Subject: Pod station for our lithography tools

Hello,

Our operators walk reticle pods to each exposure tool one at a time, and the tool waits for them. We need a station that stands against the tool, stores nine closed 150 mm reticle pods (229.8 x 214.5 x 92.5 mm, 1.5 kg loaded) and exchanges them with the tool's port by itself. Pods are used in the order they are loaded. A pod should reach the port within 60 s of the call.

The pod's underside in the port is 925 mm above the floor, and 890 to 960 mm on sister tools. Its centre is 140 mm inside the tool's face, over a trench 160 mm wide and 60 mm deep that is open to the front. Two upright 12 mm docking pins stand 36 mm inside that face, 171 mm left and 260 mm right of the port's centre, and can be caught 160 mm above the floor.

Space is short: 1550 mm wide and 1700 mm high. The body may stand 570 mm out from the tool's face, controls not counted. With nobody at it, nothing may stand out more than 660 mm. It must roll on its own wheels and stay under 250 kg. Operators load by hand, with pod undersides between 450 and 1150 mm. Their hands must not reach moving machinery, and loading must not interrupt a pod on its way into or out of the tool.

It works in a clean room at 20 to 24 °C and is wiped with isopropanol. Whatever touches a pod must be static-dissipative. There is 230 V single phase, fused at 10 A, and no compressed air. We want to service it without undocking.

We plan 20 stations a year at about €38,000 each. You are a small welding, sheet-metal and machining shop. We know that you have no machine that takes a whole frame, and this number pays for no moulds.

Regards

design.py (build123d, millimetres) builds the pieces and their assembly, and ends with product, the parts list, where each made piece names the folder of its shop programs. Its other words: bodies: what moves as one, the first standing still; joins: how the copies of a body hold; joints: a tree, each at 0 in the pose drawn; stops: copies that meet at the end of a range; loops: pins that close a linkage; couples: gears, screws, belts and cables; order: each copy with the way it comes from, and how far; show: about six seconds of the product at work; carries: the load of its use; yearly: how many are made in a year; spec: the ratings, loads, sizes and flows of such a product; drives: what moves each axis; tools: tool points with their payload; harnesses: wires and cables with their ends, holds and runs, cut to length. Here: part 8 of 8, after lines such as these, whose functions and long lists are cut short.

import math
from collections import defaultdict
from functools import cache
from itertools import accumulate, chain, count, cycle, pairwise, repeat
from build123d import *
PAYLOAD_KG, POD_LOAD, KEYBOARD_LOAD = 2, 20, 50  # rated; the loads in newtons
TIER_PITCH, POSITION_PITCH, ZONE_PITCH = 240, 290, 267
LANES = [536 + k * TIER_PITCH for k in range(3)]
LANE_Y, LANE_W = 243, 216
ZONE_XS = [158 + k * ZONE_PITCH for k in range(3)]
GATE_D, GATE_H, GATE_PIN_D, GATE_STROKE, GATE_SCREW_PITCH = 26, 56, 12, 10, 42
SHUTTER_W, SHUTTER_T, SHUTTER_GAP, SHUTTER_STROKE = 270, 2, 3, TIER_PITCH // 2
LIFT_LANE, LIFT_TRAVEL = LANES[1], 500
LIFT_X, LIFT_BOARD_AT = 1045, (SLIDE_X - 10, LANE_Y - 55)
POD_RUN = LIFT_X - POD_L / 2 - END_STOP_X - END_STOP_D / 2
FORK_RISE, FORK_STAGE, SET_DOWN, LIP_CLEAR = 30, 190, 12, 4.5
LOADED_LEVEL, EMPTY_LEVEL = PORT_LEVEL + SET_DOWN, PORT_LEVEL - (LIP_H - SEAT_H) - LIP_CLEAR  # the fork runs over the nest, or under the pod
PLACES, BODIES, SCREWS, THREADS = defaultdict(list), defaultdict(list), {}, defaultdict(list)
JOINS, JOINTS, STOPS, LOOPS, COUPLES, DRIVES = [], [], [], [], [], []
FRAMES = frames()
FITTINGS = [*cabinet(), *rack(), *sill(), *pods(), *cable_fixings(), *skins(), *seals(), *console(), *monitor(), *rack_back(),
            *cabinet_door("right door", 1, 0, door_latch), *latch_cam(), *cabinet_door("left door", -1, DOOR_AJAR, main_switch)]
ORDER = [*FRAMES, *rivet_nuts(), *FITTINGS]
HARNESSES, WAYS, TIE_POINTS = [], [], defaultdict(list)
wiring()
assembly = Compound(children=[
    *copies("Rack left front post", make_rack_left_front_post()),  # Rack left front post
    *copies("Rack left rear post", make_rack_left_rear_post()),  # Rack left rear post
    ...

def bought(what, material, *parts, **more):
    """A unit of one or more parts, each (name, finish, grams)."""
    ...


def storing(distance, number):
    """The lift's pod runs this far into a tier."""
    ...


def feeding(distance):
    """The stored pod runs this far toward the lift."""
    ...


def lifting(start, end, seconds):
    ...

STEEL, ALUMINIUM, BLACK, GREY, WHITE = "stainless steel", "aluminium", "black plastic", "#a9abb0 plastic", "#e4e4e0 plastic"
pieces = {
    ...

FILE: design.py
    **bought("coated pot magnet 22 x 17, M4, pull 15 N", "mild steel S235", ("Shelf magnet", "#a3261e paint", 45)),
    **bought("compact USB keyboard 5 V 0.5 W", "ABS", ("Keyboard", BLACK, 420)),
    **bought("19 inch monitor 24 V 20 W", "ABS", ("Monitor case", "#1d2429 plastic", 2300), ("Monitor screen", "#55657f plastic", 300)),
    **bought("clamp lever M6 x 16", "zinc", ("Swing lever", "black paint", 45)),
    **bought("150 mm reticle pod, with or without its reticle", "PC", ("Pod door", BLACK, 520), ("Pod shell", "#3d4254 plastic", 668), prop=True),
    **bought("150 mm reticle pod, with or without its reticle", "quartz glass", ("Reticle", "clear", 323), prop=True),
}
for name in ("Foot plate", "Tie bar", "Slide body", "Port frame", "Fork motor bracket", "Reach sensor holder", "Tag reader plate"):  # what they carry is locked by a nut
    pieces[name]["threads"] = THREADS[name]

product = {
    "name": "Reticle pod exchanger station",
    "yearly": 20,
    "pieces": pieces,
    "bodies": dict(BODIES),
    "joins": JOINS,
    "joints": JOINTS,
    "stops": STOPS,
    "loops": LOOPS,
    "couples": COUPLES,
    "drives": DRIVES,
    "tools": [{"on": "Fork blade-1", "at": [LIFT_X, LANE_Y, LIFT_LANE], "payload_kg": PAYLOAD_KG}],
    "carries": [*({"on": [f"Tier front rail-{k + 1}", f"Tier rear rail-{k + 1}"], "newtons": len(ZONE_XS) * POD_LOAD} for k in range(len(LANES))),
                {"on": ["Keyboard-1"], "newtons": KEYBOARD_LOAD}],
    # Supplies
    # - 230 V, from the tool's distribution, fused there with 10 A: inlet on the left side, mains terminals, door isolator, 6 A breaker, line filter.
    # - 230 V 2 A, from the filter through both contactors to the servo drive, which the controller commands.
    # - 24 V 10 A, from the power supply through the control breaker's channels to the signal terminals:
    #   2 A for computer and monitor, 2 A for controller, safety relay, fan and the servo drive's logic and brake, 2 A for sensors, lamps and gates.
    # - 24 V 4 A for the steppers and the shutter, from the fourth channel through a third pole of both contactors to terminals of their own.
    #   The channels are set a quarter above these loads, at 2.5 A and 5 A.
    # - Earth: from the inlet by the mains terminals to the left door and the earth bar, and on to line filter, power supply, servo drive,
    #   both frames, the right door and the console; the lift's table and 0 V go to earth blocks on the rail.
    # Loads and inputs, by harness
    # - Tier feed: the tiers' stepper boards. Tier 1 to 3: from each board to its three zone motors and three pod sensors.
    # - Trays: nine buttons, nine lamps and the curtain's emitter, on the controller. Riser: three gates and the curtain's receiver, on the controller, and the monitor.
    # - Servo: the lift's motor with its brake and encoder. Drive command: from the controller to the servo drive.
    # - Bay: guard lock, shutter switch and dock switch on the safety relay, the shutter's cylinder on the controller, the lift's three sensors on the servo drive.
    # - Lift feed, in the chain: the lift's stepper board. Lift: from this to conveyor motor, riser, fork motor, three sensors and the tag reader.
    # - Console feed, by the console's terminals: stop and reset on the safety relay; buttons, signal light and buzzer on the controller;
    #   reader and keyboard on the computer.
    # - Cabinet side and Tool network: fan, computer, and the tool's handshake and network. Door switches: both catches on the safety relay.
    # Safety relay
    # - Stop button, guard lock, dock switch and door catches drop both contactors and the servo drive's safe-torque-off inputs.
    # - The shutter switch drops safe-torque-off alone, and the brake closes: the lift is dead while a hatch is open, and its drive stays on.
    # - The light curtain pauses conveyors and shutter through the controller; behind the shut shutter, lift and fork finish their move.
    "harnesses": HARNESSES,
    "order": ORDER,
    "show": [
        {"move": {"shutter": SHUTTER_STROKE, "gate 2": -GATE_STROKE}, "seconds": 0.3},
        {"move": storing(POD_RUN, 1), "seconds": 0.9},
        {"move": storing(0, 1), "seconds": 0.9},
        {"move": {"shutter": 0, "gate 2": 0, "fork lift": FORK_RISE}, "seconds": 0.3},
        *lifting(0, LOADED_LEVEL, 0.45),
        {"move": {"fork": FORK_STAGE, **feeding(ZONE_PITCH)}, "seconds": 0.8},
        *lifting(LOADED_LEVEL, EMPTY_LEVEL, 0.3),
        {"move": {"fork": 0, **feeding(2 * ZONE_PITCH)}, "seconds": 0.8},
        *lifting(EMPTY_LEVEL, TIER_PITCH, 0.45),
        {"move": {"shutter": SHUTTER_STROKE, "gate 3": -GATE_STROKE, "fork lift": 0}, "seconds": 0.3},
        {"move": storing(POD_RUN, 2), "seconds": 0.9},
        {"move": {"shutter": 0, "gate 3": 0}, "seconds": 0.3}],
    "spec": {
        "grams": 195000,
        "size": [None, None, 1527], "volts": 230, "watts": 600, "range_c": [20, 24],
        "mates": [["Monitor plate-1", "VESA 100"], ["Fork motor bracket-1", "NEMA 17 mount"], ["Reticle-1", "mask 152"]]},
}
